**Motor-driven high vacuum gate valve, 300 mm bore**

**Who needs it, and why**
- Builders of process chambers isolate the chamber from a turbo or cryo pump. Many of their halls have no compressed air.

**What it must do**
- Leave a straight bore of 300 mm, wholly uncovered, when open.
- Hold 1 bar across the shut gate from either side. The host levels the pressures to 20 mbar before opening, and signals that it has.
- Open or shut within 45 s, and stay put if power fails.
- Work from 1e-9 mbar to 1 bar; helium leak below 1e-9 mbar l/s.
- Run 80,000 cycles between services, which are done with the valve in place. There is 1 m free beyond its end.

**Fits between**
- Two CF300 flanges with through holes: face 356 mm, 30 x M10 on a 325.4 mm circle, 2 mm copper gaskets.
- Face to face 118 ±1 mm.
- Bore horizontal, long side level.
- Only fasteners may stand in front of the chamber face. Behind the pump face there is 100 mm of depth, beside a pump body of 400 mm diameter.
- Host cable: M12 socket, A-coded, 8 poles (IEC 61076-2-101); 24 V DC, 4 A at most.

**Limits**
- Length 1,050 mm, width 530 mm.
- Mass 130 kg, placed by crane.
- Indoors, cleanroom. The body is baked at 150 °C with the electronics left on.

**Business**
- 120 a year.
- Factory cost no more than 6,000 euros.

**Maker**
- A mid-sized vacuum equipment firm with machining, sheet metal, welding, clean assembly and leak testing. Its suppliers cover castings, forgings, moulding, grinding, springs, heat treatment, coatings, electronics and catalogue parts.

## Design

**What the brief asks of the metal**

The seal has a mean diameter of 316 mm, so 1 bar puts 0.1 N/mm² x 78,600 mm² = 7.9 kN on the gate. From the chamber side that force lifts the gate off its seat. The same 1 bar presses every wall inward.

**Decisions**

1. **A flat gate that slides aside, then lifts.** The carriage can travel 339 mm. Open, the drive halts 0.4 mm before its stop, which leaves the gate's edge about 6 mm clear of the bore. The seal never slides on its seat.

2. **A swinging lever, not a straight rod.** A rod through the end wall needs a 339 mm bellows stroke. At 0.73 mm a fold that is 460 folds, and rod, bellows and pocket come to about 1.3 m, over the 1,050 limit. Instead a 290 mm lever and a 193 mm linkage push the carriage while the lever swings 72°. A 45 mm arm on the same shaft turns this into a drive stroke of 52.9 mm. An edge-welded bellows of 72 folds seals it.

3. **Toggle links press the gate home.** Two rollers on the gate meet stop blocks beside the seat. The carriage runs on, and four 20 mm links stand up and lift the gate 4.7 mm. They halt 1.3 mm past centre (3.7°), so pressure can't unlock them. A 10° wedge with friction 0.2 on both faces would need 5.8 kN x (0.18 + 0.4) = 3.4 kN for the same seal force; the toggle needs about 1.75 kN, and its joints are pins in bronze.

4. **The load goes into the rear flange.** The strongback behind the gate is 17 mm 304L. Its four crowned wheels stand beside the links, so they share the load evenly: about 12 kN with the seal's own force, or 3 kN each. Soft 304L would dent, so the locked wheels stand on hardened 17-4PH track pads. Shims of 0.2 to 0.8 mm under the pads set the gate 0.4 mm off its seat. The 5.3 mm cord in its 3.5 mm groove is then squeezed 1.4 mm, or 26%.

5. **A folded, welded body.** Milling just its 52 mm between the port flanges from solid starts with about 150 kg of stock and turns over 100 kg into chips, which the cost aim can't bear. The pocket is therefore 5 mm sheet, folded into channels. Unaided, a 404 mm span would see 0.1 x 404² / (2 x 5²) = 326 MPa and bow 3.4 mm, while the strongback has 1.3 mm to the wall. Walls of 10 mm would cure that for 14 kg more. One 65 x 15 mm band across each broad wall does it for 6 kg the pair. A band bears half of the 450 mm long pocket, 22.5 N/mm, and with the wall makes a section of 65 x 20 mm, so it sees 22.5 x 404² / 8 / 4,333 = 106 MPa; 304L yields at 132 MPa at 150 °C. On free ends it bows 5 x 22.5 x 404⁴ / (384 x 193,000 x 43,333) = 0.9 mm, inside the 1.3 mm.

6. **The drive lies behind the pocket.** The chamber face allows nothing in front, and the pump takes the middle. The pocket deepens into a hood at its outer end for the arm, and the actuator lies along the rear wall between hood and pump.

7. **A self-locking screw and a geared stepper.** The drive shaft needs 4.85 kN when the pins run dry. On a Tr16 x 3 screw with friction 0.15 that takes 4.85 kN x 7.25 mm x tan(3.8° + 8.8°) = 7.9 N m. The size 23 stepper with its 20:1 gear gives 11 N m at locking speed. The lead angle of 3.8° is below the friction angle, so the screw holds without a brake.

8. **Switches that prove the lock.** A cam on the nut closes the shut switch only when the links are past centre. The nut runs on 0.4 mm and halts 2 mm short of its stop. Lever and linkage come into line 0.8 mm beyond the locked place, so they can't drive the strongback's nose across its 2.5 mm gap.

9. **A laminate heat break.** A 12 mm GPO-3 plate separates the aluminium actuator from the baked body. With about 0.35 W/K coming in and 1 W/K going out, a 150 °C bake in a 22 °C room gives (0.35 x 150 + 22) / 1.35 = 55 °C, before the board's own heat.

10. **One door, at the end.** The bonnet plate, on twelve M8 screws, lets pivot, lever and carriage out along the valve. The carriage is 401 mm wide in a 404 mm pocket, and side wheels carry it when the valve hangs level.

**How the pieces are made at 120 a year**

- Port flanges: turned 304L, then milled and tapped. Their knife edges and the seat are cut after welding.
- Shells, hood and port plates: laser cut, the first two folded. No press tools pay at this volume.
- Strongback, lever, clevis, gate, bonnet and drive wall: milled 304L, the gate after turning. Blind holes need vents.
- Wheels, turned pins, track pads and stop blocks: 17-4PH. Links and bushes: bronze, which won't gall on steel pins in vacuum.
- Actuator housing, bracket and cover: milled 6061, anodised.
- Bought: gear motor, bearings, coupling, switches, seals, vented screws, connector and gland.

**Order of assembly**

1. Weld flanges to port plates. Weld pocket, hood, drive wall, bonnet flange and bands, then join both with the rim bars.
2. Stress relieve; cut the sealing faces; clean; leak test.
3. Screw in stop blocks, shims and track pads through the ports.
4. Join gate, links, springs, strongback, wheels, linkage and pivot. Slide all in through the bonnet, and screw the pivot bracket to the drive wall.
5. Build the actuator on its bellows flange, bolt it on and pin it to the arm.
6. Fit motor, connector, switches, board and harnesses.
7. Set linkage, switches and shims; fit cover and bonnet; leak test; fit the 30 studs.

**Check against the brief**

- Bore 300 mm, uncovered: met, with about 6 mm to spare.
- Face to face 118 mm and CF300 faces: met in the dimensions; each body is to be gauged after welding.
- Length and width: met, 914 and 474 mm over screw heads and bonnet.
- Chamber side: met, the bonnet ends 4 mm behind the face. Pump side: met, 88 mm deep, and the motor's nearest corner is about 233 mm from the axis.
- Mass under 130 kg: the summed volumes give 118 kg, which leaves 12 kg; to be weighed. The bonnet's metal seal asks for a thicker plate, and each 10 mm adds 4.74 x 1.96 x 0.1 dm³ x 7.9 kg/dm³ = 7 kg, its flange not counted.
- 1 bar either way: to be tested. With 1 bar lifting the gate, the squeeze is estimated to fall to 19%, or 16% with the thinnest cord.
- 45 s: 46.7 mm at 1.88 mm/s and 6.2 mm at 0.6 mm/s make 35 s; to be tested.
- Stays put without power: met by toggle and screw.
- 24 V, 4 A, M12 cable: met, at 2.5 A. The pressure interlock has its own pole.
- Leak: missed once helium soaks in. 1e-9 mbar: to be tested. Two elastomer seals face the air, and their permeation counts at that pressure. The bonnet's alone passes about 1.1 m x 9e-12 m²/s x 1e5 Pa = 1e-6 Pa m³/s of helium, or 1e-5 mbar l/s. Metal seals would cost more, but both must become metal, and the flanges and screws of both be worked out for the load. Question to the buyer: how long does helium stand on the gate's rubber seal in the test?
- Bake at 150 °C: to be tested. The actuator must stay unwrapped. The board's heat has to be added to the 55 °C and set against its parts' ratings.
- Crane: met with a straight pull; one M10 eye bears 230 kg (DIN 580), and the valve weighs 118 kg.
- Cleanroom: not shown. The buyer must name the class, and the particles shed be counted.
- 80,000 cycles: to be tested, above all bellows, wheels and pads.
- Service in place: met for seals, carriage and drive. Carriage and pivot slide out 880 mm, with 1 m free, and the actuator backs off 55 mm once the motor is unbolted. Its cover has 12 mm behind it for 45 mm screws, so it opens only on the bench. Track pads, shims and stop blocks come out only through the ports, which misses the brief. They must be fastened so that they come out through the bonnet; a tool that reaches 0.8 m into the 40 mm gap has to be worked out.
- 6,000 euros: not costed; parts and hours must be priced before release. Folded sheet and catalogue drive parts serve it; the metal seals don't.

**Weak spots, accepted or open**

- The locking margin is 11 / 7.9 = 1.4 with dry pins, and an estimated 1.2 with the thickest cord as well.
- The seal squeeze depends on careful shimming beside each link.
- If the shut switch dies, the next closing stalls the nut on the bearing retainer at about 7 kN, or 11 / (0.00725 x tan 9.7°) = 8,900 N with friction 0.1. The bearing bears 8.5 kN. This stays open: the board must drop to 0.9 A there even without the switch's signal.
- In travel the O-ring clears the raised seat by only 1.1 mm at the worst end of the carriage's play.

**Helium at the bonnet, pads beyond reach**

The model that follows still has rubber at bonnet and bellows flange, and pads, shims and stop blocks that leave by the ports. Both changes hold up its release.

design.py (build123d, millimetres) builds the pieces and their assembly, and ends with product, the parts list, where each made piece names the folder of its shop programs. Its other words: bodies: what moves as one, the first standing still; joins: how the copies of a body hold; joints: a tree, each at 0 in the pose drawn; stops: copies that meet at the end of a range; loops: pins that close a linkage; couples: gears, screws, belts and cables; followers: pushed along until they touch; springs: their two ends; order: each copy with the way it comes from, and how far; show: about six seconds of the product at work; stands: false if it is held, hung or bolted down; mounted: what a wall, door or bench holds; yearly: how many are made in a year; spec: the ratings, loads, sizes and flows of such a product; lead: screwed in along its way; drives: what moves each axis; tools: tool points with their payload; harnesses: wires and cables with their ends, holds and runs, cut to length; tolerances: datums, sizes and fits that matter, by piece. Part 1 of 4:

FILE: design.py
"""Motorized high vacuum gate valve, 300 bore, CF300 faces. It stands on edge, shut and locked.

Valve frame: X along the valve from the port's axis, Y across it, Z along the bore toward the seat.
Actuator frame: Z along the lead screw from the lever's pivot, X away from the rear wall, Y as above.
"""
from math import acos, asin, atan2, ceil, copysign, cos, degrees, hypot, radians, sin, sqrt, tan

from build123d import *


# Body
FACE_TO_FACE, BORE = 118, 300
GAP, BODY_W, WALL, BEND_R = 40, 414, 5, 6
SEAM_X, END_X = -221, 209
PLATE_T, PLATE_LIP, PLATE_TAPER = 6, 1, 6
HOOD_DEPTH = 111
FLANGE_D, FLANGE_STEP = 425, 1.5
SPIGOT_D, SPIGOT_FLATS = 416, 390  # the flanges' spigots reach out under stop blocks and track pads
SEAT_D, SEAT_RISE, SEAT_RAMP = 334, 0.3, 1  # the gate's seat is raised, so the tool that faces it after welding runs out freely
BAND_X, BAND_W, BAND_L, BAND_T = -448, 65, 400, 15
PAD_L, PAD_W, PAD_T, PAD_THREAD = 32, 30, 10, 10
PADS = [*[(92, s) for s in (1, -1)], (-595, 1)]
FLANGE_T = (FACE_TO_FACE - GAP) / 2 - PLATE_T
SPIGOT_Z = -FLANGE_T - PLATE_T
PLATE_W, SHELL_DEPTH = BODY_W + 2 * PLATE_LIP, GAP / 2 + WALL

# Welds
LEG, CROWN, SEAM_W = 3, 0.4, 10
RIM_BEVEL, RIM_LAP, RIM_CROWN = 4, 5, 1
FLANGE_STITCHES, FLANGE_STITCH_ANGLE = [quarter + s * 18 for quarter in range(0, 360, 90) for s in (1, -1)], 12
BAND_STITCHES, BAND_STITCH_L, BAND_STITCH_PITCH, BAND_LEG = 10, 25, 40, 4
BONNET_STITCHES, BONNET_STITCH_L, BONNET_STITCH_PITCH, MOUTH_LEG = 5, 40, 80, 2.5

# CF300 face (14 inch knife-edge flange)
CF_D, CF_CIRCLE, CF_HOLES, CF_TAP = 356, 325.4, 30, 18
CF_WALL, CF_TIP, CF_TIP_DEPTH, CF_FLOOR, CF_FLANK = 313.5, 307.3, 0.65, 1.2, 20
LEAK_W, LEAK_DEPTH = 2.5, 1.2
STUD_D, STUD_L, STUD_OUT = 10, 75, 58

# Bonnet
BONNET_X, BONNET_T, BONNET_R, BONNET_RIM = -671, 10, 12, 30
BONNET_PITCH, BOLT_RIM = 100, 19
SOCKET, SOCKET_PLAY, SOCKET_LEDGE = 5, 0.2, 2  # the pocket's seat in the bonnet flange
SEAL_RIM, BONNET_CORD, BONNET_GROOVE_W, BONNET_GROOVE_DEPTH = 5, 4, 5.4, 3
MOUTH_W = SHELL_DEPTH + HOOD_DEPTH
BONNET_L, BONNET_W = BODY_W + 2 * BONNET_RIM, MOUTH_W + 2 * BONNET_RIM
BONNET_BOLTS = [*[(k * BONNET_PITCH, s * (MOUTH_W / 2 + BOLT_RIM)) for s in (-1, 1) for k in range(-2, 3)],
                *[(s * (BODY_W / 2 + BOLT_RIM), 0) for s in (1, -1)]]
AXIS_HEIGHT = BONNET_L / 2

# Stop blocks beside the seat, and track pads under the locked carriage's wheels
STOP_L, STOP_W, STOP_H, STOP_Y, STOP_POST, STOP_FOOT, STOP_SCREWS = 36, 13, 18, 160, 12, 5, (19, 30)
TRACK_L, TRACK_W, TRACK_T, TRACK_R, TRACK_RAMP, TRACK_DROP = 24, 26, 9, 4, 4, 0.5
TRACK_LAG, TRACK_Y, TRACK_SCREW_Y, TRACK_GRIP, SHIM_T = 2.5, 177, -7, 4.5, 0.5
TRACK_DEPTH = TRACK_T + SHIM_T

# Gate, with a dovetail groove and a relieved back
GATE_D, GATE_T, RELIEF_D, RELIEF_DEPTH = 332, 16.5, 200, 0.5
GATE_RING, GATE_CORD = 311, 5.3
DOVETAIL_MOUTH, DOVETAIL_DEPTH, DOVETAIL_ANGLE, DOVETAIL_ENTRY = 4.8, 3.5, 55, 8.5
VENT_D, SCREW_VENT = 2, 1.2

# Toggle links
LINK_X, LINK_Y, LINK_L, LINK_R, LINK_W = 62, 122, 20, 6.5, 14
LINK_PIN_D, PIN_SEAT_L, PIN_ROOM, GATE_PIN_Z, BACK_PIN_Z = 8, 36, 4, 6, 9.3
LINK_PIN_L = 60  # stands out of its seat to be pulled, and the carriage bar keeps it from leaving
GATE_SLOT_L, GATE_SLOT_X, BACK_SLOT_L, BACK_SLOT_X = 27, -3.5, 32, 4.5
SLOT_R, RIM_NOTCH, OVER_CENTRE = 3.5, (18, 40), 1.3
SIDE_PLAY, END_PLAY, PIN_PLAY, LINK_PLAY, PRESS, SQUARE_PRESS = 0.4, 0.2, 0.1, 0.03, 0.02, 0.03

# Stop rollers, abutment and gate springs
ROLLER_D, ROLLER_W, ROLLER_JOURNAL, ROLLER_HEAD_T = 19, 7.5, 25.5, 1.5
ABUTMENT_X, ABUTMENT_L, ABUTMENT_W, ABUTMENT_T, ABUTMENT_GRIP = 116, 170, 20, 17, 8.5
ABUTMENT_SCREWS, ABUTMENT_DOWELS = (-36, -12, 12, 36), (-65, 65)
SPRING_D, SPRING_WIRE, SPRING_COILS, SPRING_FREE, SPRING_ROOM = 14, 1.8, 13, 66, 38
SPRINGS_Y, SPRING_DROP, SPRING_SEAT_Z, SPRING_PILOT = (-75, -55, 55, 75), 10, 7.3, 6  # the pilots are in line halfway through the gate's lift

# Strongback and carriage bars
BACK_Z, BACK_T, BACK_END, BACK_HALF_W, BACK_R = -1.7, 17, 90, 170, 6.5
NOSE_W, NOSE_GAP, BAY_Y, NOTCH_W, FINGER_X, FINGER_Y = 36, 2.5, 90, 44, 118, 120
TAIL_X, TAIL_W, TAIL_ROOT, TAIL_FLAT = -183, 26, 70, 26
SET_SCREW_Y, SET_SCREW_L = 109, 12
TOOLING_PITCH, TOOLING_X = (50, 250), (-110, 45)
BAR_L, BAR_W, BAR_H, BAR_GRIP = 300, 25, 30, 16.5
BAR_SCREWS, BAR_DOWELS = (-98, -28, 28, 98), (-111, 111)
WHEELS_X, SIDE_WHEEL_X, SIDE_PIN_GRIP = (-LINK_X, LINK_X), 138, 24
GAP_PLAY, WIDTH_PLAY = 2, 3  # the carriage's room in the welded body, whose gap is held to +-1 and whose width to +-2
WHEEL_D, WHEEL_CROWN_R, SIDE_WHEEL_D, WHEEL_LIP, WHEEL_PRESS = GAP - GAP_PLAY, 250, 31, 0.8, 0.015
WHEEL_SLOT_L, WHEEL_SLOT_W, BAR_FORK_W = 48, 18.6, 10.7
SEAM_GROOVE_W, SEAM_GROOVE_DEPTH, BAR_FORK_X = 4, 0.8, 121
WHEEL_BEARING = (12, 18.5, 32, 15.9)  # 3201: bore, inner ring, outside, width
SIDE_WHEEL_BEARING = (10, 15.1, 26, 8)  # 6000
WASHER_RIM, WASHER_T = 3, 1.2  # DIN 988
PIN_D, PIN_HEAD_RIM, PIN_HEAD_T, PIN_TIP, PIN_LEAD = 10, 2, 1.5, 3, 0.4
CLIP_GROOVE, CLIP_D, CLIP_T, CLIP_SLOT, CLIP_PLAY = 8, 16, 1, 1.1, 0.2  # DIN 6799 size 8
TRAVEL = 339

# Lever, lower linkage, arm and stem link
PIVOT_X, PIVOT_Y = -640, 150
LEVER_L, LEVER_T, LEVER_HUB_R, LEVER_TIP_R = 290, 10, 34, 12
LINKAGE_L, ROD_D, ROD_L, ROD_HEAD_L, ROD_THREAD, FINE_PITCH = 193, 12, 135, 88, 30, 1
FORK_W, CLEVIS_L, CLEVIS_SLOT, CLEVIS_TAP, CLEVIS_VENT = 20, 74, 40, 22, 5
BUSH_D, THRUST_WASHER = 14, (10.3, 19, 1)  # the washer's bore, outside and thickness
LEVER_WASHER = (10.5, 30, 2.5)  # ISO 7093
ARM_L, ARM_HUB_R, ARM_TIP_R = 45, 20, 10
STEM_LINK_L, STEM_LINK_W = 70, 20
SQUARE, SQUARE_R, SQUARE_D, SHAFT_D, SPACER_D, SPACER_BORE = 22, 1.5, 29.5, 36, 26, 20.2

# Drive wall that closes the hood, and the pivot bracket on it, about the lever's pivot
DRIVE_Y, DRIVE_Z, DRIVE_WALL_X, DRIVE_WALL_T, LEAD_IN = -38, -75, 50, 18, 2
BOSS_Y, BOSS_Z, BOSS_L, BOSS_W, BOSS_H, BOSS_R = -24, -66, 128, 72, 4, 5
CHEEK_W, CHEEK_R, CHEEK_ROOT_R, CHEEK_FOOT, CHEEK_GRIP, PIN_WAY = 75, 16, 9, 12, 7, 20
FRONT_CHEEK, REAR_CHEEK = (-45, -30), (-105, -89)
PIVOT_SCREWS, PIVOT_DOWELS = [(-27, -54), (27, -54), (27, -80)], [(-11, -52), (10, -80)]
DOWEL_D, DOWEL_L, DOWEL_OUT = 6, 16, 5
DOWEL_SEAT = (DOWEL_D + PRESS, DOWEL_OUT + 2)  # the blind hole that a dowel's free end slips into
BAR_DOWEL_SEAT = (DOWEL_D + 0.07, DOWEL_SEAT[1])  # wider, as a bar's dowels stand far apart
LEVER_BEARING = (30, 38, 55, 13)  # 6006
ARM_BEARING = (20, 27, 42, 12)  # 6004
LEVER_BEARING_LIP, ARM_BEARING_LIP = 48, 36
KEEPER_CIRCLE, KEEPER_SCREWS, KEEPER_ANGLE, KEEPER_FLAT, KEEPER_R, KEEPER_T = 68, 3, 15, 31, 20, 4
CORD, GROOVE_W, GROOVE_DEPTH = 3, 4.2, 2.25

# Actuator
SECTION, FOOT_L, FOOT_T, FOOT_R, FOOT_PITCH, FOOT_RING = 64, 96, 12, 4, (40, 80), 38
HEAT_BREAK_T, HEAD_WAY, HOUSING_SCREWS = 12, 11, [(0, 40), (0, -40)]
FOOT_DOWEL_D, FOOT_DOWEL_L, FOOT_DOWELS = 4, 35, [(20, 25), (-20, -25)]
FOOT_DOWEL_SEAT = (FOOT_DOWEL_D + PRESS, DOWEL_OUT + 3)
BELLOWS_D, BELLOWS_BORE, BELLOWS_L, BELLOWS_FREE, BELLOWS_FOLDS, BELLOWS_PLY = 50, 32, 90, 75, 72, 0.13
BELLOWS_SINK, LIP_T, LIP_H, LIP_RELIEF = 5, 0.6, 1.5, 2
STEM_D, STEM_BORE, STEM_FORK, COLLAR_D, COLLAR_T = 25, 17, 22, BELLOWS_D, 14
GUIDE_D, NUT_L, NUT_CIRCLE, NUT_GRIP, NUT_PILOT_D, NUT_RELIEF = 52, 40, 35, 33.5, 22, 12
CORNER_PITCH, PILOT_L = 50, 2
OVERRUN = 2  # what is left of the nut's way when the valve is shut
NIPPLE_D, NIPPLE_THREAD, GREASE_WAY = 6, 5, 3
SCREW_D, SCREW_PITCH, SCREW_L = 16, 3, 84  # Tr16 x 3 to ISO 2904, self-locking
SCREW_ROOT, NUT_CORE, NUT_ROOT, THREAD_ANGLE, THREAD_TIP = 12.5, 13, 16.5, 30, 1.1
UNDERCUT_D, SHOULDER_D, SHOULDER_L = 12, 17.5, 4
JOURNAL_L, JOURNAL_THREAD, TAIL_D, TAIL_L = 14, 9, 10, 18
SHAFT_KEY, SHAFT_KEY_L, KEYWAY_DEPTH, HUB_KEYWAY_DEPTH = 3, 16, 1.8, 1.4  # DIN 6885
RETAINER_T, SCREW_HOLE = 5, 26
THRUST_BEARING = (12, 18.5, 32, 15.9)  # 3201
BRACKET_L, BRACKET_D, BRACKET_FOOT, BRACKET_HEAD, BRACKET_WEB, KEY_HOLE = 78, 46, 8, 8, 5, 6
COUPLING_D, COUPLING_L, COUPLING_HUB, COUPLING_GAP, COUPLING_SCREWS, COUPLING_SCREW_L = 30, 50, 18.5, 3, (10, 40), 8
MOTOR_W, MOTOR_PITCH, MOTOR_PILOT = 57, 47.14, 38.1  # NEMA 23
MOTOR_FLANGE, GEAR_L, MOTOR_L, MOTOR_SHAFT_D, MOTOR_SHAFT_L = 8, 60, 56, 10, 21
OUTLET_Z, OUTLET_W, OUTLET_H = 98, 16, 10
GEAR_RATIO, MOTOR_RPM = 20, 750

# Limit switches, board and cover
KEY_L, KEY_W, KEY_FLOOR = 16, 10, 22
CAM_W, CAM_T, CAM_LAND, CAM_RISE, CAM_GRIP = 16, 7, 9, 2, 12.5
SWITCH_L, SWITCH_H, SWITCH_T, SWITCH_Y, SWITCH_PITCH, SWITCH_HOLE = 20, 10, 6.4, 9.5, 9.5, 7.3
PLUNGER_D, PLUNGER_L, PLUNGER_TRAVEL, PLUNGER_TRIP = 3, 5, 1.3, 0.5
RUN_ON, OPEN_MARGIN = 0.4, 0.4  # the nut's way once a switch has closed, and what is then left to the open stop
SLIDER_W, SLIDER_T, SLIDER_R, SLIDER_SINK, SLIDER_WAY, SLIDER_SCREW = 18.5, 4.5, 3, 3, 3, (-3, 14.5)
BOARD_L, BOARD_W, BOARD_T, BOARD_R, BOARD_SHIFT, BOARD_PITCH, POST_H = 92, 44, 1.6, 2, -11, (84, 36), 12
COVER_H, COVER_WALL, COVER_END, COVER_R, COVER_CORNER, COVER_CHAMFER, COVER_GAP, RIM_RELIEF = 36, 3, 5, 5.5, 4, 1, 0.5, 0.3
COVER_PITCH, COVER_BOSS, WIRE_WAY = (70, 53), 8, 11  # about the board's middle
LAMPS, PIPE_D, PIPE_L = [(-37.5, -7), (-37.5, -1)], 3, 20  # on the board: power, and running

# Connector block, tie mounts and wiring
BLOCK_SINK, BLOCK_LAP, BLOCK_SCREWS = 1, 2, (6, -6)
ENTRY_Y, ENTRY_H, ENTRY_D, ENTRY_PITCH, ENTRY_THREAD, ENTRY_HEX = 19, 18, 16, 1.5, 8, 19  # M16 x 1.5, for connector and gland alike
GLAND_L, GLAND_NECK, GLAND_DOME, GLAND_GRIP = 25, 15.2, 21.2, 19
MOTOR_CABLE_D, CABLE_TIE_Y, JACKET_IN = 5.2, -16, 6
MOUNT_L, MOUNT_W, MOUNT_H, MOUNT_WELL, MOUNT_FLOOR, MOUNT_SEAT, MOUNT_CRADLE = 13, 8, 6, 6, 1.5, 5.2, 8
TUNNEL_W, TUNNEL_H, TUNNEL_Z = 3, 1.2, 3.2  # for ties 2.5 wide
PAIR_TIES_Z, PAIR_Y, PAIR_D, PAIR_ARCH = (171, 159), 20.5, 1.8, 4
TAG_PITCH, TAG_L, TAG_EYE, TAG_ARCH = 16, 2.5, 1.5, 4
HEADER_PITCH, PLUG_H, PLUG_ARCH = 2.5, 10, 5.5  # JST XH, and its wires' rise
HEADERS = {"host": (33.5, -1.75, 90), "motor": (33.5, -15.75, 90), "shut": (11, 16.5, 0), "open": (-4, 16.5, 0)}  # pin 1 on the board, and the row's way

PITCH = {2: 0.4, 3: 0.5, 4: 0.7, 5: 0.8, 6: 1, 8: 1.25, 10: 1.5, 12: 1.75}
CLEAR = {2: 2.4, 3: 3.2, 4: 4.5, 5: 5.5, 6: 6.6, 8: 9}
HEAD = {2: 3.8, 3: 5.5, 4: 7, 5: 8.5, 6: 10, 8: 13}
HEX_KEY = {2: 1.5, 3: 2.5, 4: 3, 5: 4, 6: 5, 8: 6}

# Toggle: past centre when locked, folded when the gate lies on the strongback. Upright and unloaded, the links leave 0.2 between gate and seat.
# Each track pad is shimmed until the locked gate, with its seal, stands 0.4 +-0.05 off the seat beside that link: the seal is then
# squeezed 26%, and keeps 19% with 1 bar lifting the gate (16% with the thinnest cord).
# Lever and lower linkage are in line 0.8 beyond the locked place, so they can't drive the nose onto the abutment, even when hot
LOCK_ANGLE = degrees(asin(OVER_CENTRE / LINK_L))
ABUTMENT_ANGLE = degrees(asin((OVER_CENTRE + NOSE_GAP) / LINK_L))
FOLD_ANGLE = degrees(acos((GATE_PIN_Z + BACK_PIN_Z) / LINK_L))
LIFT = LINK_L * cos(radians(LOCK_ANGLE)) - GATE_PIN_Z - BACK_PIN_Z
LINKS = [(sx * LINK_X, sy * LINK_Y) for sy in (1, -1) for sx in (1, -1)]
GATE_SLOTS, BACK_SLOTS = [(x + GATE_SLOT_X, y) for x, y in LINKS], [(x + BACK_SLOT_X, y) for x, y in LINKS]
GATE_SLOT_DEPTH, RIM_NOTCH_DEPTH = GATE_PIN_Z + LINK_R + 0.5, GATE_PIN_Z + PIN_D / 2 + 0.5
ROLLER_PIN_DS, ROLLER_HEAD_D = (LINK_PIN_D, PIN_D + PRESS), PIN_D + 2 * PIN_HEAD_RIM
LUG_W = (PIN_SEAT_L - LINK_W - SIDE_PLAY) / 2
PIN_FACE_Y = LINK_Y + PIN_SEAT_L / 2
PIN_VENTS = [(x, y - copysign((PIN_SEAT_L + PIN_ROOM) / 2, y)) for x, y in LINKS]
NOSE_X = ABUTMENT_X - OVER_CENTRE - NOSE_GAP
BAY_X = ABUTMENT_X - OVER_CENTRE - SPRING_ROOM
SPRING_TILT = degrees(atan2(LIFT - SPRING_DROP + SPRING_SEAT_Z, SPRING_ROOM - SPRING_PILOT))
SPRING_FITTED = round((SPRING_ROOM - SPRING_D * sin(radians(SPRING_TILT))) / cos(radians(SPRING_TILT)), 1)
STOP_X = LINK_X + ROLLER_D / 2
TRACKS = [(s * x - TRACK_LAG, s) for s in (1, -1) for x in WHEELS_X]  # the pads' middles, and their sides
SIDE_WHEEL_Y = (BODY_W - WIDTH_PLAY - SIDE_WHEEL_D - BAR_W) / 2 - WALL - BACK_HALF_W
AXLE_H = WHEEL_D / 2 - GAP / 2 - (BACK_Z - BACK_T)
BAR_FORKS_Z = (BAR_H - SIDE_PIN_GRIP / 2, BAR_H - SIDE_PIN_GRIP - BAR_FORK_W / 2)
LEVER_Z = BACK_Z - LEVER_T / 2
FORK_GAP = LEVER_T + 2 * THRUST_WASHER[2] + SIDE_PLAY


def lever_angle(tail_x):
    """The lever's direction when the strongback's tail pin stands at tail_x."""
    reach = hypot(tail_x - PIVOT_X, PIVOT_Y)
    knee = acos((LEVER_L**2 + reach**2 - LINKAGE_L**2) / (2 * LEVER_L * reach))
    return degrees(atan2(-PIVOT_Y, tail_x - PIVOT_X) - knee)


# Linkage: the arm swings evenly about the square to the actuator
SHUT_ANGLE = lever_angle(TAIL_X + OVER_CENTRE)
SWING = SHUT_ANGLE - lever_angle(TAIL_X + OVER_CENTRE - TRAVEL)
ELBOW_X, ELBOW_Y = PIVOT_X + LEVER_L * cos(radians(SHUT_ANGLE)), PIVOT_Y + LEVER_L * sin(radians(SHUT_ANGLE))
LINKAGE_ANGLE = -degrees(asin(ELBOW_Y / LINKAGE_L))
ARM_OFFSET = round(SHUT_ANGLE + 90 - SWING / 2)
ARM_ANGLE = SHUT_ANGLE - ARM_OFFSET
ARM_PIN_X = round(ARM_L * cos(radians(ARM_ANGLE)))


def stem_pin(arm_angle):
    """Where the drive shaft's pin stands along the actuator at that angle of the arm."""
    return ARM_L * cos(radians(arm_angle)) + sqrt(STEM_LINK_L**2 - (DRIVE_Y - ARM_L * sin(radians(arm_angle))) ** 2)


def unlock_stroke(link_angle):
    """The drive shaft's way from the locked gate until the links lean so far short of centre."""
    return stem_pin(ARM_ANGLE) - stem_pin(lever_angle(TAIL_X - LINK_L * sin(radians(link_angle))) - ARM_OFFSET)


STEM_PIN_Z = stem_pin(ARM_ANGLE)
STROKE = STEM_PIN_Z - stem_pin(ARM_ANGLE - SWING)
STEM_LINK_ANGLE = degrees(asin((DRIVE_Y - ARM_L * sin(radians(ARM_ANGLE))) / STEM_LINK_L))
SCREW_TURN = STROKE / SCREW_PITCH * 360
UNLOCK_TURN = unlock_stroke(FOLD_ANGLE) / SCREW_PITCH * 360

# Levels on the pivot shaft, and stations along the actuator
ARM_Z = DRIVE_Z - FORK_W / 2
LEVER_BEARING_Z = FRONT_CHEEK[1] - END_PLAY - LEVER_BEARING[3]
LEVER_WASHER_Z = BACK_Z + END_PLAY
LEVER_CLIP_Z = LEVER_WASHER_Z + LEVER_WASHER[2] + 2 * CLIP_PLAY
SHAFT_END_Z = REAR_CHEEK[1] - ARM_BEARING[3]
DRIVE_FACE = DRIVE_WALL_X + DRIVE_WALL_T
WEB_X = (PIVOT_X + DRIVE_WALL_X + BOSS_H, PIVOT_X + DRIVE_FACE - BOSS_H)
BELLOWS_Z = DRIVE_FACE + FOOT_T - BELLOWS_SINK
HOUSING_Z = DRIVE_FACE + FOOT_T + HEAT_BREAK_T
NUT_Z = BELLOWS_Z + BELLOWS_L + COLLAR_T
CAM_Z = NUT_Z + NUT_L / 2
RETAINER_Z = NUT_Z + NUT_L + OVERRUN + PILOT_L
BRACKET_Z = RETAINER_Z + RETAINER_T
THRUST_Z = BRACKET_Z + PILOT_L
SCREW_TIP = NUT_Z + NUT_L + OVERRUN - SCREW_L - THRUST_Z
NUT_GROOVE_Z = NUT_RELIEF - (NUT_Z + NUT_RELIEF - THRUST_Z - SCREW_TIP - SCREW_PITCH / 2) % SCREW_PITCH  # faces a crest of the screw
STEM_BORE_L = SCREW_L - NUT_L + 1
MOTOR_Z = BRACKET_Z + BRACKET_L
COUPLING_Z = MOTOR_Z - COUPLING_GAP - COUPLING_L
TAIL_END, KEYWAY_X = JOURNAL_L + JOURNAL_THREAD + TAIL_L, TAIL_D / 2 - KEYWAY_DEPTH
COVER_Z = (HOUSING_Z + RETAINER_Z) / 2
BOARD_Z = COVER_Z + BOARD_SHIFT
COVER_BACK, COVER_MOUTH = HOUSING_Z + COVER_GAP - COVER_Z, BRACKET_Z - COVER_GAP - COVER_Z
BLOCK_Z, CABLE_TIE_Z = BRACKET_Z + BRACKET_FOOT / 2, MOTOR_Z - BRACKET_HEAD / 2
CONNECTOR_PINS = [*(tuple(place.position)[:2] for place in PolarLocations(2.75, 7)), (0, 0)]
CAM_H = SECTION / 2 - KEY_FLOOR + 0.5 + CAM_T

# One switch closes only with the links past centre, the other only with the gate clear of the bore
CAM_SLOPE = 2 * CAM_RISE / (KEY_L - CAM_LAND)
CAM_TRIP = round(CAM_LAND / 2 + (PLUNGER_TRAVEL - PLUNGER_TRIP + PLUNGER_D / 2 * (hypot(1, CAM_SLOPE) - 1)) / CAM_SLOPE, 1)
SWITCHES_Z = (CAM_Z + CAM_TRIP - RUN_ON, round(CAM_Z - STROKE + OPEN_MARGIN + RUN_ON - CAM_TRIP, 1))
PLUNGERS_IN = (PLUNGER_TRIP + RUN_ON * CAM_SLOPE, 0)

UP = (Align.CENTER, Align.CENTER, Align.MIN)
DOWN = (Align.CENTER, Align.CENTER, Align.MAX)


# Features

def facing(point, way):
    """A place on a face, with Z pointing out of it."""
    return Plane(point, z_dir=way).location


def grid(pitch_x, pitch_y):
    return [(sx * pitch_x / 2, sy * pitch_y / 2) for sx in (1, -1) for sy in (1, -1)]


def deck(z, y=0, height=0):
    """A place on the actuator housing's outer face: X along the screw, Z out of the face."""
    return Plane((SECTION / 2, 0, z), x_dir=(0, 0, 1), z_dir=(1, 0, 0)).location * Pos(0, y, height)


def drill(d, depth):
    Cylinder(d / 2, depth, align=DOWN, mode=Mode.SUBTRACT)


def twist_drill(d, depth):
    """A hole that ends in a point of 118 degrees."""
    tip = depth + d / 2 / tan(radians(59))
    with BuildPart(mode=Mode.PRIVATE) as hole:
        turned([(0, 0), (d / 2, 0), (d / 2, -depth), (0, -tip)])
    add(hole.part, mode=Mode.SUBTRACT)


def tap(d, depth):
    """A blind thread, with its core hole two and a half pitches deeper."""
    drill(d, depth)
    drill(round(d - PITCH[d], 1), depth + 2.5 * PITCH[d])


def counterbore(d, thickness, grip):
    drill(CLEAR[d], thickness)
    drill(HEAD[d] + 1, thickness - grip)


def turned(points, mode=Mode.ADD):
    """Revolves a closed outline of (radius, z) about Z."""
    with BuildSketch(Plane.XZ) as outline:
        Polygon(*points, align=None)
    revolve(outline.sketch, Axis.Z, mode=mode)


def ring_outline(bore, outside, z0, z1):
    return [(bore / 2, z0), (outside / 2, z0), (outside / 2, z1), (bore / 2, z1)]


def groove_outline(ring, z):
    """The face groove for an O-ring of that bore, from z upward; the ring lies against the vacuum side."""
    return ring_outline(ring, ring + 2 * GROOVE_W, z, z + GROOVE_DEPTH)


def slab(length, width, radius, z, height, at=((0, 0),), mode=Mode.ADD):
    """Extrudes rounded rectangles from the level z."""
    with BuildSketch(Plane.XY.offset(z)) as outline:
        with Locations(*at):
            RectangleRounded(length, width, radius)
    extrude(outline.sketch, height, mode=mode)


def lever_outline(length, hub_r, tip_r):
    """Two round ends joined by their tangents."""
    c = (hub_r - tip_r) / length
    s = sqrt(1 - c * c)
    with BuildSketch() as outline:
        with BuildLine():
            hub = ThreePointArc((hub_r * c, hub_r * s), (-hub_r, 0), (hub_r * c, -hub_r * s))
            tip = ThreePointArc((length + tip_r * c, -tip_r * s), (length + tip_r, 0), (length + tip_r * c, tip_r * s))
            Line(hub @ 1, tip @ 0)
            Line(tip @ 1, hub @ 0)
        make_face()
    return outline.sketch


def mouth(out):
    """Length, width and corner radius of a line so far outside the pocket, where it meets the bonnet."""
    return BODY_W + 2 * out, MOUTH_W + 2 * out, BEND_R + WALL + out


def channel(start, end, outside, inside):
    """A length of the pocket between two X, from the valve's middle plane up to those depths."""
    with BuildSketch(Plane.YZ.offset(start)) as outline:
        RectangleRounded(BODY_W, 2 * outside, BEND_R + WALL)
        RectangleRounded(BODY_W - 2 * WALL, 2 * inside, BEND_R, mode=Mode.SUBTRACT)
        Rectangle(BODY_W, outside, align=(Align.CENTER, Align.MAX), mode=Mode.SUBTRACT)
    extrude(outline.sketch, end - start)


# Body: no seam leaves a crevice to the vacuum. Port flanges, bonnet flange and drive wall are TIG welded tight from the inside, and their
# outer welds are interrupted. The bevelled rim and the keyhole-welded butt seams are fused right through, under argon backing.
# The shells are tacked 0.8 apart, which their seams draw in, and are welded and sized on an expanding mandrel of the pocket's inside.
# The weldment is stress relieved, and a gauge 39 x 402 must pass through it from bonnet to end bar. Then the seat, the knife edges,
# the bonnet face and the drive wall's boss are cut; stop blocks and track pads are screwed on last.
# The welds inside, at flanges and seams, are dressed where wheels and seal pass, and aren't drawn

def flange_profiles(rise):
    """A flange's section: its outside with a seat of that height, the gasket's recess with the knife edge, and its bore."""
    flank = CF_TIP_DEPTH + (CF_WALL - CF_TIP) / 2 * tan(radians(CF_FLANK))
    seat, spigot, rim = SPIGOT_Z - rise, SPIGOT_D / 2 - SOCKET_PLAY, FLANGE_D / 2
    ramp = [(SEAT_D / 2, seat), (SEAT_D / 2 + SEAT_RAMP, SPIGOT_Z)] if rise else []
    outside = [*ramp, (spigot, SPIGOT_Z), (spigot, -FLANGE_T), (rim, -FLANGE_T), (rim, -FLANGE_STEP - 0.5), (rim - 0.5, -FLANGE_STEP),
               (CF_D / 2 + FLANGE_STEP, -FLANGE_STEP), (CF_D / 2, 0)]
    recess = [(CF_WALL / 2, 0), (CF_WALL / 2, -flank), (CF_TIP / 2, -CF_TIP_DEPTH), (CF_TIP / 2 - 0.3, -CF_FLOOR)]
    return outside, recess, [(BORE / 2, -CF_FLOOR), (BORE / 2, seat + 0.5), (BORE / 2 + 0.5, seat)]


def cf_flange(rise):
    """CF300 face at z = 0; the spigot passes through the port plate, and its flats square the stud circle to the body."""
    outside, recess, bore = flange_profiles(rise)
    turned(outside + recess + bore)
    with BuildSketch(Plane.XY.offset(SPIGOT_Z)) as flats:
        Circle(FLANGE_D / 2)
        Rectangle(SPIGOT_FLATS - 2 * SOCKET_PLAY, SPIGOT_FLATS - 2 * SOCKET_PLAY, mode=Mode.SUBTRACT)
    extrude(flats.sketch, PLATE_T, mode=Mode.SUBTRACT)
    with PolarLocations(CF_CIRCLE / 2, CF_HOLES):
        tap(STUD_D, CF_TAP)
    with PolarLocations((CF_WALL + CF_D) / 4, 2, start_angle=90):  # leak-test grooves
        Box((CF_D - CF_WALL) / 2 + 2 * FLANGE_STEP, LEAK_W, LEAK_DEPTH, align=DOWN, mode=Mode.SUBTRACT)


def on_spigot(places, depth=0):
    """Places (x, y) on a flange's inner face, or so deep under it."""
    return [facing((x, y, SPIGOT_Z + depth), (0, 0, -1)) for x, y in places]


def make_port_flange():
    """The studded side: the gate's seat, and blind holes for the stop blocks."""
    with BuildPart() as flange:
        cf_flange(SEAT_RISE)
        with Locations(*on_spigot((STOP_X + x, s * STOP_Y) for x in STOP_SCREWS for s in (1, -1))):
            tap(4, 8.5)
        with Locations(*on_spigot((STOP_X + STOP_POST / 2, s * STOP_Y) for s in (1, -1))):
            drill(*DOWEL_SEAT)
    return flange.part


def make_rear_flange():
    """The tapped side: it bears the locked carriage, on a track pad in each pocket."""
    with BuildPart() as flange:
        cf_flange(0)
        slab(TRACK_L + END_PLAY, TRACK_W + END_PLAY, TRACK_R, SPIGOT_Z, TRACK_DEPTH, [(x, s * TRACK_Y) for x, s in TRACKS], Mode.SUBTRACT)
        with Locations(*on_spigot([(x, s * (TRACK_Y + TRACK_SCREW_Y)) for x, s in TRACKS], TRACK_DEPTH)):
            tap(4, 8.5)
    return flange.part


def make_port_plate():
    """One edge tapers down to the pocket's wall for the butt weld."""
    with BuildPart() as plate:
        with BuildSketch() as outline:
            with Locations((SEAM_X, 0)):
                Rectangle(END_X + WALL + PLATE_LIP - SEAM_X, PLATE_W, align=(Align.MIN, Align.CENTER))
            fillet(outline.vertices().group_by(Axis.X)[-1], PLATE_LIP)
        extrude(amount=PLATE_T)
        with BuildSketch():
            Circle(SPIGOT_D / 2)
            Rectangle(SPIGOT_FLATS, SPIGOT_FLATS, mode=Mode.INTERSECT)
        extrude(amount=PLATE_T, mode=Mode.SUBTRACT)
        with BuildSketch(Plane.XZ):
            Polygon((SEAM_X, WALL), (SEAM_X + PLATE_TAPER, PLATE_T), (SEAM_X, PLATE_T), align=None)
        extrude(amount=PLATE_W / 2, both=True, mode=Mode.SUBTRACT)
    return plate.part


def rim_bar(length):
    """Along X, with both outer edges bevelled for the welds to the port plates."""
    with BuildPart() as bar:
        Box(length, GAP, WALL, align=UP)
        chamfer(bar.edges().filter_by(Axis.X).group_by(Axis.Z)[-1], RIM_BEVEL)
    return bar.part


def make_side_bar():
    return rim_bar(END_X - SEAM_X)


def make_end_bar():
    return rim_bar(BODY_W)


def make_stop_block():
    """Hardened. The stop roller runs on its face at x = 0; a dowel in the post takes the thrust, and two screws hold the foot."""
    with BuildPart() as block:
        Box(STOP_L, STOP_W, STOP_FOOT, align=(Align.MIN, Align.CENTER, Align.MIN))
        Box(STOP_POST, STOP_W, STOP_H, align=(Align.MIN, Align.CENTER, Align.MIN))
        with Locations((STOP_POST / 2, 0, STOP_H)):
            drill(DOWEL_D - PRESS, STOP_H)
        with Locations(*[(x, 0, STOP_FOOT) for x in STOP_SCREWS]):
            drill(CLEAR[4], STOP_FOOT)
    return block.part


def make_track_pad():
    """Hardened and ground, top at z = 0. A wheel is on its flat before the seal touches; the ramps end below the wall with any shim."""
    end, flat = TRACK_L / 2, TRACK_L / 2 - TRACK_RAMP
    with BuildPart() as pad:
        slab(TRACK_L, TRACK_W, TRACK_R, 0, -TRACK_T)
        with BuildSketch(Plane.XZ):
            Polygon((-end, -TRACK_T), (end, -TRACK_T), (end, -TRACK_DROP), (flat, 0), (-flat, 0), (-end, -TRACK_DROP), align=None)
        extrude(amount=TRACK_W, both=True, mode=Mode.INTERSECT)
        with Locations((0, TRACK_SCREW_Y)):
            counterbore(4, TRACK_T, TRACK_GRIP)
    return pad.part


def make_track_shim():
    """Sets the seal's squeeze. It is cut from 0.2 to 0.8 thick, in steps of 0.1; this is the middle one."""
    with BuildPart() as shim:
        slab(TRACK_L - SIDE_PLAY, TRACK_W - SIDE_PLAY, TRACK_R, 0, SHIM_T)
        with Locations((0, TRACK_SCREW_Y, SHIM_T)):
            drill(CLEAR[5], SHIM_T)
    return shim.part


def make_front_shell():
    """Half of the pocket: a channel whose legs meet those of the rear shell, the drive wall and the hood."""
    with BuildPart() as shell:
        channel(BONNET_X - SOCKET, SEAM_X, SHELL_DEPTH, GAP / 2)
    return shell.part


def make_rear_shell():
    # It carries the carriage's wheels, and ends at the drive wall
    with BuildPart() as shell:
        channel(WEB_X[1], SEAM_X, SHELL_DEPTH, GAP / 2)
    return shell.part


def make_hood():
    # The pocket's deep end, which fills the bonnet flange and houses the lever's pivot
    with BuildPart() as hood:
        channel(BONNET_X - SOCKET, WEB_X[0], HOOD_DEPTH, HOOD_DEPTH - WALL)
    return hood.part


def on_drive_wall(places, x=DRIVE_WALL_X, way=-1):
    """Places (y, z) about the lever's pivot on the drive wall's inner face, or on a face parallel to it."""
    return [facing((x, y, z), (way, 0, 0)) for y, z in places]


def make_drive_wall():
    # The step from hood to rear shell, turned over like these, with a lead-in for the carriage. Its boss stands higher than the welds:
    # pivot bracket inside, actuator outside, all holes blind but the port
    with BuildPart() as wall:
        channel(*WEB_X, HOOD_DEPTH, GAP / 2)
        chamfer(wall.edges().group_by(Axis.X)[0].filter_by_position(Axis.Z, 1, GAP / 2 + 1), LEAD_IN)
        with BuildSketch(Plane.YZ.offset(PIVOT_X + DRIVE_WALL_X)):
            with Locations((-PIVOT_Y - BOSS_Y, -BOSS_Z)):
                RectangleRounded(BOSS_L, BOSS_W, BOSS_R)
        extrude(amount=DRIVE_WALL_T)
        with Locations(Rot(X=180) * Pos(PIVOT_X, PIVOT_Y)):
            with Locations(*on_drive_wall(PIVOT_SCREWS)):
                tap(8, 11)
            with Locations(*on_drive_wall(PIVOT_DOWELS)):
                drill(*DOWEL_SEAT)
            with Locations(Pos(DRIVE_FACE, DRIVE_Y, DRIVE_Z) * Rot(Y=90)):
                drill(BELLOWS_BORE, DRIVE_WALL_T)
                with Locations(*grid(*FOOT_PITCH)):
                    tap(6, 10)
                with Locations(*FOOT_DOWELS):
                    drill(*FOOT_DOWEL_SEAT)
    return wall.part


def make_band():
    with BuildPart() as band:
        Box(BAND_W, BAND_L, BAND_T, align=UP)
    return band.part


def make_lifting_pad():
    """Takes an M10 lifting eye, seated on a nut as its spacer. The thread is chased after welding."""
    with BuildPart() as pad:
        Box(PAD_L, PAD_W, PAD_T, align=UP)
        with Locations((0, 0, PAD_T)):
            drill(PAD_THREAD, PAD_T)
    return pad.part


def make_bonnet_flange():
    with BuildPart() as flange:
        with BuildSketch():
            RectangleRounded(BONNET_L, BONNET_W, BONNET_R)
            RectangleRounded(*mouth(-SOCKET_LEDGE), mode=Mode.SUBTRACT)
            with Locations(*BONNET_BOLTS):
                Circle(CLEAR[8] / 2, mode=Mode.SUBTRACT)
        extrude(amount=BONNET_T)
        slab(*mouth(SOCKET_PLAY), 0, SOCKET, mode=Mode.SUBTRACT)
    return flange.part


def make_bonnet_plate():
    with BuildPart() as plate:
        with BuildSketch():
            RectangleRounded(BONNET_L, BONNET_W, BONNET_R)
            with Locations(*BONNET_BOLTS):
                Circle(CLEAR[8] / 2, mode=Mode.SUBTRACT)
        extrude(amount=BONNET_T)
        with BuildSketch():
            RectangleRounded(*mouth(SEAL_RIM - BONNET_CORD / 2 + BONNET_GROOVE_W))
            RectangleRounded(*mouth(SEAL_RIM - BONNET_CORD / 2), mode=Mode.SUBTRACT)
        extrude(amount=BONNET_GROOVE_DEPTH, mode=Mode.SUBTRACT)
    return plate.part


# Weld beads: the filler rod as it is laid. The seams of the hood and along the pocket's edges are dressed flush

def bead_section(plane, *corners, crown=CROWN):
    """The corners lie on the work, from one toe of the bead to the other; its face is slightly crowned."""
    with BuildSketch(plane, mode=Mode.PRIVATE) as outline:
        with BuildLine():
            Polyline(*corners)
            SagittaArc(corners[0], corners[-1], crown)
        make_face()
    return outline.sketch


def make_rim_bead(length):
    """Along X: it fills the bevel of a side or end bar, and caps the port plate's lip."""
    corners = (GAP / 2 - RIM_BEVEL, 0), (GAP / 2, -RIM_BEVEL), (GAP / 2, PLATE_LIP), (GAP / 2 + RIM_LAP, PLATE_LIP)
    with BuildPart() as bead:
        extrude(bead_section(Plane.YZ, *corners, crown=RIM_CROWN), length / 2, both=True)
    return bead.part


def make_pocket_bead():
    """Across the butt joint of a shell and a port plate, up to half the height of the plate's taper."""
    toe = (SEAM_X + PLATE_TAPER / 2, SHELL_DEPTH + (PLATE_T - WALL) / 2)
    with BuildPart() as bead:
        extrude(bead_section(Plane.XZ, (toe[0] - SEAM_W, SHELL_DEPTH), (SEAM_X, SHELL_DEPTH), toe), BODY_W / 2 - BEND_R - WALL, both=True)
    return bead.part


def mouth_fillet(out, leg):
    """A fillet round the pocket, with its root so far outside it; a negative leg points inward and up."""
    with BuildSketch(mode=Mode.PRIVATE) as root:
        RectangleRounded(*mouth(out))
    x = BODY_W / 2 + out
    sweep(bead_section(Plane.XZ, (x + leg, 0), (x, 0), (x, -leg)), root.sketch.wire())


def make_mouth_bead():
    # The tight weld, inside the bonnet flange on the pocket's end
    with BuildPart() as bead:
        mouth_fillet(-SOCKET_LEDGE, -MOUTH_LEG)
    return bead.part


def make_bonnet_bead():
    """Under the bonnet flange, on the front and the narrow walls. The rear is only stitched, so the socket is open to the air."""
    with BuildPart() as bead:
        mouth_fillet(0, LEG)
        split(bisect_by=Plane.XZ.offset(BEND_R + WALL - MOUTH_W / 2))
    return bead.part


def make_flange_stitch():
    """On the port plate's face, against the flange's rim."""
    rim = FLANGE_D / 2
    with BuildPart() as stitch:
        with BuildSketch():
            SlotArc(Edge.make_circle(rim, start_angle=-FLANGE_STITCH_ANGLE / 2, end_angle=FLANGE_STITCH_ANGLE / 2), 2 * LEG)
        extrude(amount=LEG)
        chamfer(stitch.edges().group_by(Axis.Z)[-1], LEG - CROWN)
        Cylinder(rim, LEG, align=UP, mode=Mode.SUBTRACT)
    return stitch.part


def make_stitch(length, leg):
    """Along Y, in the corner between a wall at z = 0 and the side of a band, pad or flange at x = 0."""
    with BuildPart() as stitch:
        with BuildSketch():
            SlotOverall(length, 2 * leg, rotation=90)
        extrude(amount=leg)
        chamfer(stitch.edges().group_by(Axis.Z)[-1], leg - CROWN)
        split(bisect_by=Plane.YZ)
    return stitch.part


def make_band_bead():
    # Across a band's end, on the shell's bend: it leads the band's load into the narrow wall
    bend = BEND_R + WALL
    with BuildPart() as bead:
        with BuildSketch(Plane.YZ):
            Polygon((BAND_L / 2, LEG), (BAND_L / 2, -LEG), (BAND_L / 2 + LEG, -LEG), align=None)
            with Locations((BODY_W / 2 - bend, -bend)):
                Circle(bend, mode=Mode.SUBTRACT)
        extrude(amount=BAND_W / 2, both=True)
    return bead.part


# Gate and carriage

def make_gate():
    """Back at z = 0. The link pins are pressed in from notches in the rim; their holes and the groove are vented."""
    rim, mean, floor = GATE_D / 2, (GATE_RING + GATE_CORD) / 2, GATE_T - DOVETAIL_DEPTH
    lip = DOVETAIL_MOUTH / 2
    root = lip + DOVETAIL_DEPTH / tan(radians(DOVETAIL_ANGLE))
    with BuildPart() as gate:
        turned([(0, RELIEF_DEPTH), (RELIEF_D / 2 - RELIEF_DEPTH, RELIEF_DEPTH), (RELIEF_D / 2, 0), (rim - 1, 0), (rim, 1),
                (rim, GATE_T - 1), (rim - 1, GATE_T), (0, GATE_T)])
        turned([(mean - root, floor), (mean + root, floor), (mean + lip, GATE_T), (mean - lip, GATE_T)], Mode.SUBTRACT)
        with Locations((mean, 0, GATE_T)):  # where the dovetail cutter goes in, and the O-ring is lifted out
            drill(DOVETAIL_ENTRY, DOVETAIL_DEPTH)
        slab(GATE_SLOT_L, LINK_W + SIDE_PLAY, SLOT_R, 0, GATE_SLOT_DEPTH, GATE_SLOTS, Mode.SUBTRACT)
        slab(*RIM_NOTCH, SLOT_R, 0, RIM_NOTCH_DEPTH, grid(2 * LINK_X, 2 * PIN_FACE_Y + RIM_NOTCH[1]), Mode.SUBTRACT)
        with Locations(*[facing((x, y, GATE_PIN_Z), (0, y, 0)) for x, y in grid(2 * LINK_X, 2 * PIN_FACE_Y)]):
            twist_drill(LINK_PIN_D - PRESS, PIN_SEAT_L + PIN_ROOM)
        with Locations(*[facing((LINK_X, s * PIN_FACE_Y, GATE_PIN_Z), (0, s, 0)) for s in (1, -1)]):
            drill(PIN_D - PRESS, LUG_W)
        with Locations(*[facing((x, y, 0), (0, 0, -1)) for x, y in PIN_VENTS]):
            drill(VENT_D, GATE_PIN_Z)
        with Locations(*[Rot(Z=a) * facing((rim, 0, floor + 0.6 * VENT_D), (1, 0, 0)) for a in range(0, 360, 90)]):
            drill(VENT_D, rim - mean - lip - 0.5)
        with Locations(*[facing((ABUTMENT_X + ABUTMENT_W / 2, y, 0), (0, 0, -1)) for y in ABUTMENT_SCREWS]):
            tap(5, 9)
        with Locations(*[facing((ABUTMENT_X + ABUTMENT_W / 2, y, 0), (0, 0, -1)) for y in ABUTMENT_DOWELS]):
            drill(*DOWEL_SEAT)
    return gate.part


def make_abutment_bar():
    """Screwed and dowelled under the gate. The gate springs bear on its rear face, which is also the links' backstop, NOSE_GAP beyond the locked place."""
    with BuildPart() as bar:
        slab(ABUTMENT_W, ABUTMENT_L, 3, 0, -ABUTMENT_T)
        with Locations(*[facing((0, y, -ABUTMENT_T), (0, 0, -1)) for y in ABUTMENT_SCREWS]):
            counterbore(5, ABUTMENT_T, ABUTMENT_GRIP)
        with Locations(*[(0, y) for y in ABUTMENT_DOWELS]):
            drill(DOWEL_D - PRESS, ABUTMENT_T)
        with Locations(*[facing((-ABUTMENT_W / 2, y, -SPRING_DROP), (-1, 0, 0)) for y in SPRINGS_Y]):
            tap(SPRING_PILOT, 10)
    return bar.part


def make_toggle_link():
    with BuildPart() as link:
        with BuildSketch():
            with Locations((LINK_L / 2, 0)):
                SlotCenterToCenter(LINK_L, 2 * LINK_R)
            with Locations((0, 0), (LINK_L, 0)):
                Circle((LINK_PIN_D + LINK_PLAY) / 2, mode=Mode.SUBTRACT)
        extrude(amount=LINK_W / 2, both=True)
    return link.part

def make_strongback():
    """Face at z = 0. The springs lie in the bays beside the nose, the fingers carry the bars, the tail takes the lower linkage."""
    inner, outer = LINK_X - NOTCH_W / 2, LINK_X + NOTCH_W / 2
    side = [(BACK_END, FINGER_Y), (FINGER_X, FINGER_Y), (FINGER_X, BACK_HALF_W), (outer, BACK_HALF_W), (outer, PIN_FACE_Y),
            (inner, PIN_FACE_Y), (inner, BACK_HALF_W)]
    half = [(NOSE_X, NOSE_W / 2), (BAY_X, NOSE_W / 2), (BAY_X, BAY_Y), (BACK_END, BAY_Y), *side,
            *[(-x, y) for x, y in reversed(side)], (-BACK_END, TAIL_ROOT / 2), (TAIL_X + TAIL_FLAT + 4, TAIL_W / 2), (TAIL_X, TAIL_W / 2)]
    with BuildPart() as back:
        with BuildSketch() as outline:
            Polygon(*half, *[(x, -y) for x, y in reversed(half)], align=None)
            fillet([v for v in outline.vertices() if v.X > TAIL_X + 1 and abs(v.Y) < BACK_HALF_W - 1], BACK_R)
            with Locations((TAIL_X, 0)):
                Circle(TAIL_W / 2)
                Circle(BUSH_D / 2, mode=Mode.SUBTRACT)
            with Locations(*BACK_SLOTS):
                RectangleRounded(BACK_SLOT_L, LINK_W + SIDE_PLAY, SLOT_R, mode=Mode.SUBTRACT)
        extrude(amount=-BACK_T)
        with Locations((TAIL_X, 0, -LEVER_T)):
            Box(2 * TAIL_FLAT, TAIL_ROOT, BACK_T, align=DOWN, mode=Mode.SUBTRACT)
        with Locations(*[facing((x, y, -BACK_PIN_Z), (0, y, 0)) for x, y in grid(2 * LINK_X, 2 * PIN_FACE_Y)]):
            twist_drill(LINK_PIN_D, PIN_SEAT_L + PIN_ROOM)
        with Locations(*PIN_VENTS):
            drill(VENT_D, BACK_PIN_Z)
        with Locations(*[facing((x, y, -BACK_PIN_Z), (x, 0, 0)) for x, y in grid(2 * BACK_END, 2 * SET_SCREW_Y)]):
            drill(5, BACK_END - LINK_X)
            twist_drill(CLEAR[5], SET_SCREW_L)
        with Locations(*[facing((x, s * BACK_HALF_W, -BACK_T / 2), (0, s, 0)) for x in BAR_SCREWS for s in (1, -1)]):
            tap(8, 16)
        with Locations(*[facing((x, s * BACK_HALF_W, -BACK_T / 2), (0, s, 0)) for x in BAR_DOWELS for s in (1, -1)]):
            twist_drill(*BAR_DOWEL_SEAT)
        with Locations(*[facing((BAY_X, y, -SPRING_SEAT_Z), (1, 0, 0)) for y in SPRINGS_Y]):
            tap(SPRING_PILOT, 10)
        with Locations(*grid(*TOOLING_PITCH), *[(x, 0) for x in TOOLING_X]):  # tooling holes, which also vent the gate's back
            drill(CLEAR[6], BACK_T)
    return back.part


def make_carriage_bar():
    """Stands on z = 0, outer face toward +Y: two wheels for the broad walls, one in each forked end for the narrow wall."""
    with BuildPart() as bar:
        slab(BAR_L, BAR_W, 6, 0, BAR_H)
        slab(WHEEL_SLOT_L, WHEEL_SLOT_W, BACK_R, 0, BAR_H, [(x, 0) for x in WHEELS_X], Mode.SUBTRACT)
        with BuildSketch(Plane.XZ):  # the forks, and the room under them for the pins' retaining rings
            with Locations(*[(s * BAR_L / 2, z) for s in (1, -1) for z in BAR_FORKS_Z]):
                SlotCenterToCenter(BAR_L - 2 * BAR_FORK_X, BAR_FORK_W)
        extrude(amount=BAR_W / 2, both=True, mode=Mode.SUBTRACT)
        with Locations(*[(s * SIDE_WHEEL_X, SIDE_WHEEL_Y, BAR_H) for s in (1, -1)]):
            drill(PIN_D, BAR_H)
        with Locations(*[facing((x, BAR_W / 2, AXLE_H), (0, 1, 0)) for x in WHEELS_X]):
            drill(WHEEL_BEARING[0], BAR_W)
        with Locations(*[facing((x, BAR_W / 2, BACK_T / 2), (0, 1, 0)) for x in BAR_SCREWS]):
            counterbore(8, BAR_W, BAR_GRIP)
        with Locations(*[facing((x, BAR_W / 2, BACK_T / 2), (0, 1, 0)) for x in BAR_DOWELS]):  # the dowels set the gate's squeeze, and carry it
            drill(DOWEL_D - PRESS, BAR_W)
    return bar.part


def tyre(d, bearing):
    """A wheel with a straight tread; its bearing is pressed in against a lip."""
    tread, seat, lip = d / 2, (bearing[2] - WHEEL_PRESS) / 2, -bearing[3] / 2
    side = WHEEL_LIP - lip
    with BuildPart() as wheel:
        turned([(seat - 1.5, -side), (tread - 0.5, -side), (tread, 0.5 - side), (tread, side - 0.5), (tread - 0.5, side),
                (seat + 0.5, side), (seat, side - 0.5), (seat, lip), (seat - 1.5, lip)])
    return wheel.part


def make_wheel():
    """One stands beside each toggle link, so all four bear alike. The crown, ground to h7 over its crest, keeps the load
    between the bearing's rows when the strongback bows."""
    plain = tyre(WHEEL_D, WHEEL_BEARING)
    with BuildPart() as wheel:
        add(plain)
        with BuildSketch(Plane.XZ):
            Rectangle(WHEEL_D, BAR_W, align=(Align.MIN, Align.CENTER))
            with Locations((WHEEL_D / 2 - WHEEL_CROWN_R, 0)):
                Circle(WHEEL_CROWN_R, mode=Mode.SUBTRACT)
        revolve(axis=Axis.Z, mode=Mode.SUBTRACT)
    return wheel.part


def make_side_wheel():
    """The groove in its tread straddles the pocket's seam."""
    plain = tyre(SIDE_WHEEL_D, SIDE_WHEEL_BEARING)
    with BuildPart() as wheel:
        add(plain)
        turned(ring_outline(SIDE_WHEEL_D - 2 * SEAM_GROOVE_DEPTH, SIDE_WHEEL_D, -SEAM_GROOVE_W / 2, SEAM_GROOVE_W / 2), Mode.SUBTRACT)
    return wheel.part


def make_stop_roller():
    return sleeve(PIN_D + PIN_PLAY, ROLLER_D, ROLLER_W)


def make_roller_pin():
    """A leading link's pin, pressed into both lugs of the gate. Its thicker step sits in the outer lug, and carries a stop roller under the head."""
    shank, journal, head = (d / 2 for d in (*ROLLER_PIN_DS, ROLLER_HEAD_D))
    step, neck = PIN_SEAT_L - LUG_W + 1, PIN_SEAT_L + ROLLER_JOURNAL
    with BuildPart() as pin:
        turned([(0, 0), (shank - 0.4, 0), (shank, 1.2), (shank, step), (journal - 0.3, step), (journal, step + 0.8),
                (journal, neck), (head, neck), (head, neck + ROLLER_HEAD_T), (0, neck + ROLLER_HEAD_T)])
    return pin.part


def grooved_pin(d, grip, play):
    """Head on z = 0, shank toward -z, with a groove for a retaining ring beyond the grip."""
    r, head, groove, tip = (d - play) / 2, d / 2 + PIN_HEAD_RIM, -grip - CLIP_PLAY, -grip - PIN_TIP
    with BuildPart() as pin:
        turned([(0, tip), (r - 0.5, tip), (r, tip + 0.5), (r, 0), (head, 0), (head, PIN_HEAD_T - 0.5), (head - 0.5, PIN_HEAD_T), (0, PIN_HEAD_T)])
        turned(ring_outline(CLIP_GROOVE, d, groove - CLIP_SLOT, groove), Mode.SUBTRACT)
        chamfer(pin.edges().filter_by(GeomType.CIRCLE).filter_by_position(Axis.Z, groove - 0.1, groove + 0.1).sort_by(SortBy.RADIUS)[-1], PIN_LEAD)
    return pin.part


def make_wheel_pin():
    return grooved_pin(WHEEL_BEARING[0], BAR_W, 0.02)


def make_side_wheel_pin():
    return grooved_pin(SIDE_WHEEL_BEARING[0], SIDE_PIN_GRIP, 0.02)


def make_linkage_pin():
    return grooved_pin(PIN_D, FORK_W, 0.05)


def tube(bore, outside, length):
    with BuildPart() as piece:
        turned(ring_outline(bore, outside, 0, length))
    return piece.part


def sleeve(bore, outside, length):
    """A turned ring with its outer edges chamfered."""
    with BuildPart() as piece:
        turned(ring_outline(bore, outside, 0, length))
        chamfer(piece.edges().filter_by(GeomType.CIRCLE).group_by(SortBy.RADIUS)[-1], 0.3)
    return piece.part


def make_gate_spring():
    return tube(SPRING_D - 2 * SPRING_WIRE, SPRING_D, SPRING_FITTED)


# Linkage

def make_lever():
    """The upper linkage: a broached square on the pivot shaft, a bush at the elbow."""
    outline = lever_outline(LEVER_L, LEVER_HUB_R, LEVER_TIP_R)
    with BuildPart() as lever:
        extrude(outline, LEVER_T / 2, both=True)
        slab(SQUARE, SQUARE, SQUARE_R, -LEVER_T / 2, LEVER_T, mode=Mode.SUBTRACT)
        with Locations((LEVER_L, 0, LEVER_T / 2)):
            drill(BUSH_D, LEVER_T)
    return lever.part


def make_pivot_bush():
    """Pressed into the lever's tip and the strongback's tail."""
    r, end = BUSH_D / 2 + PRESS, LEVER_T / 2
    with BuildPart() as bush:
        turned([(PIN_D / 2, -end), (r - 0.4, -end), (r, 0.8 - end), (r, end - 0.8), (r - 0.4, end), (PIN_D / 2, end)])
    return bush.part
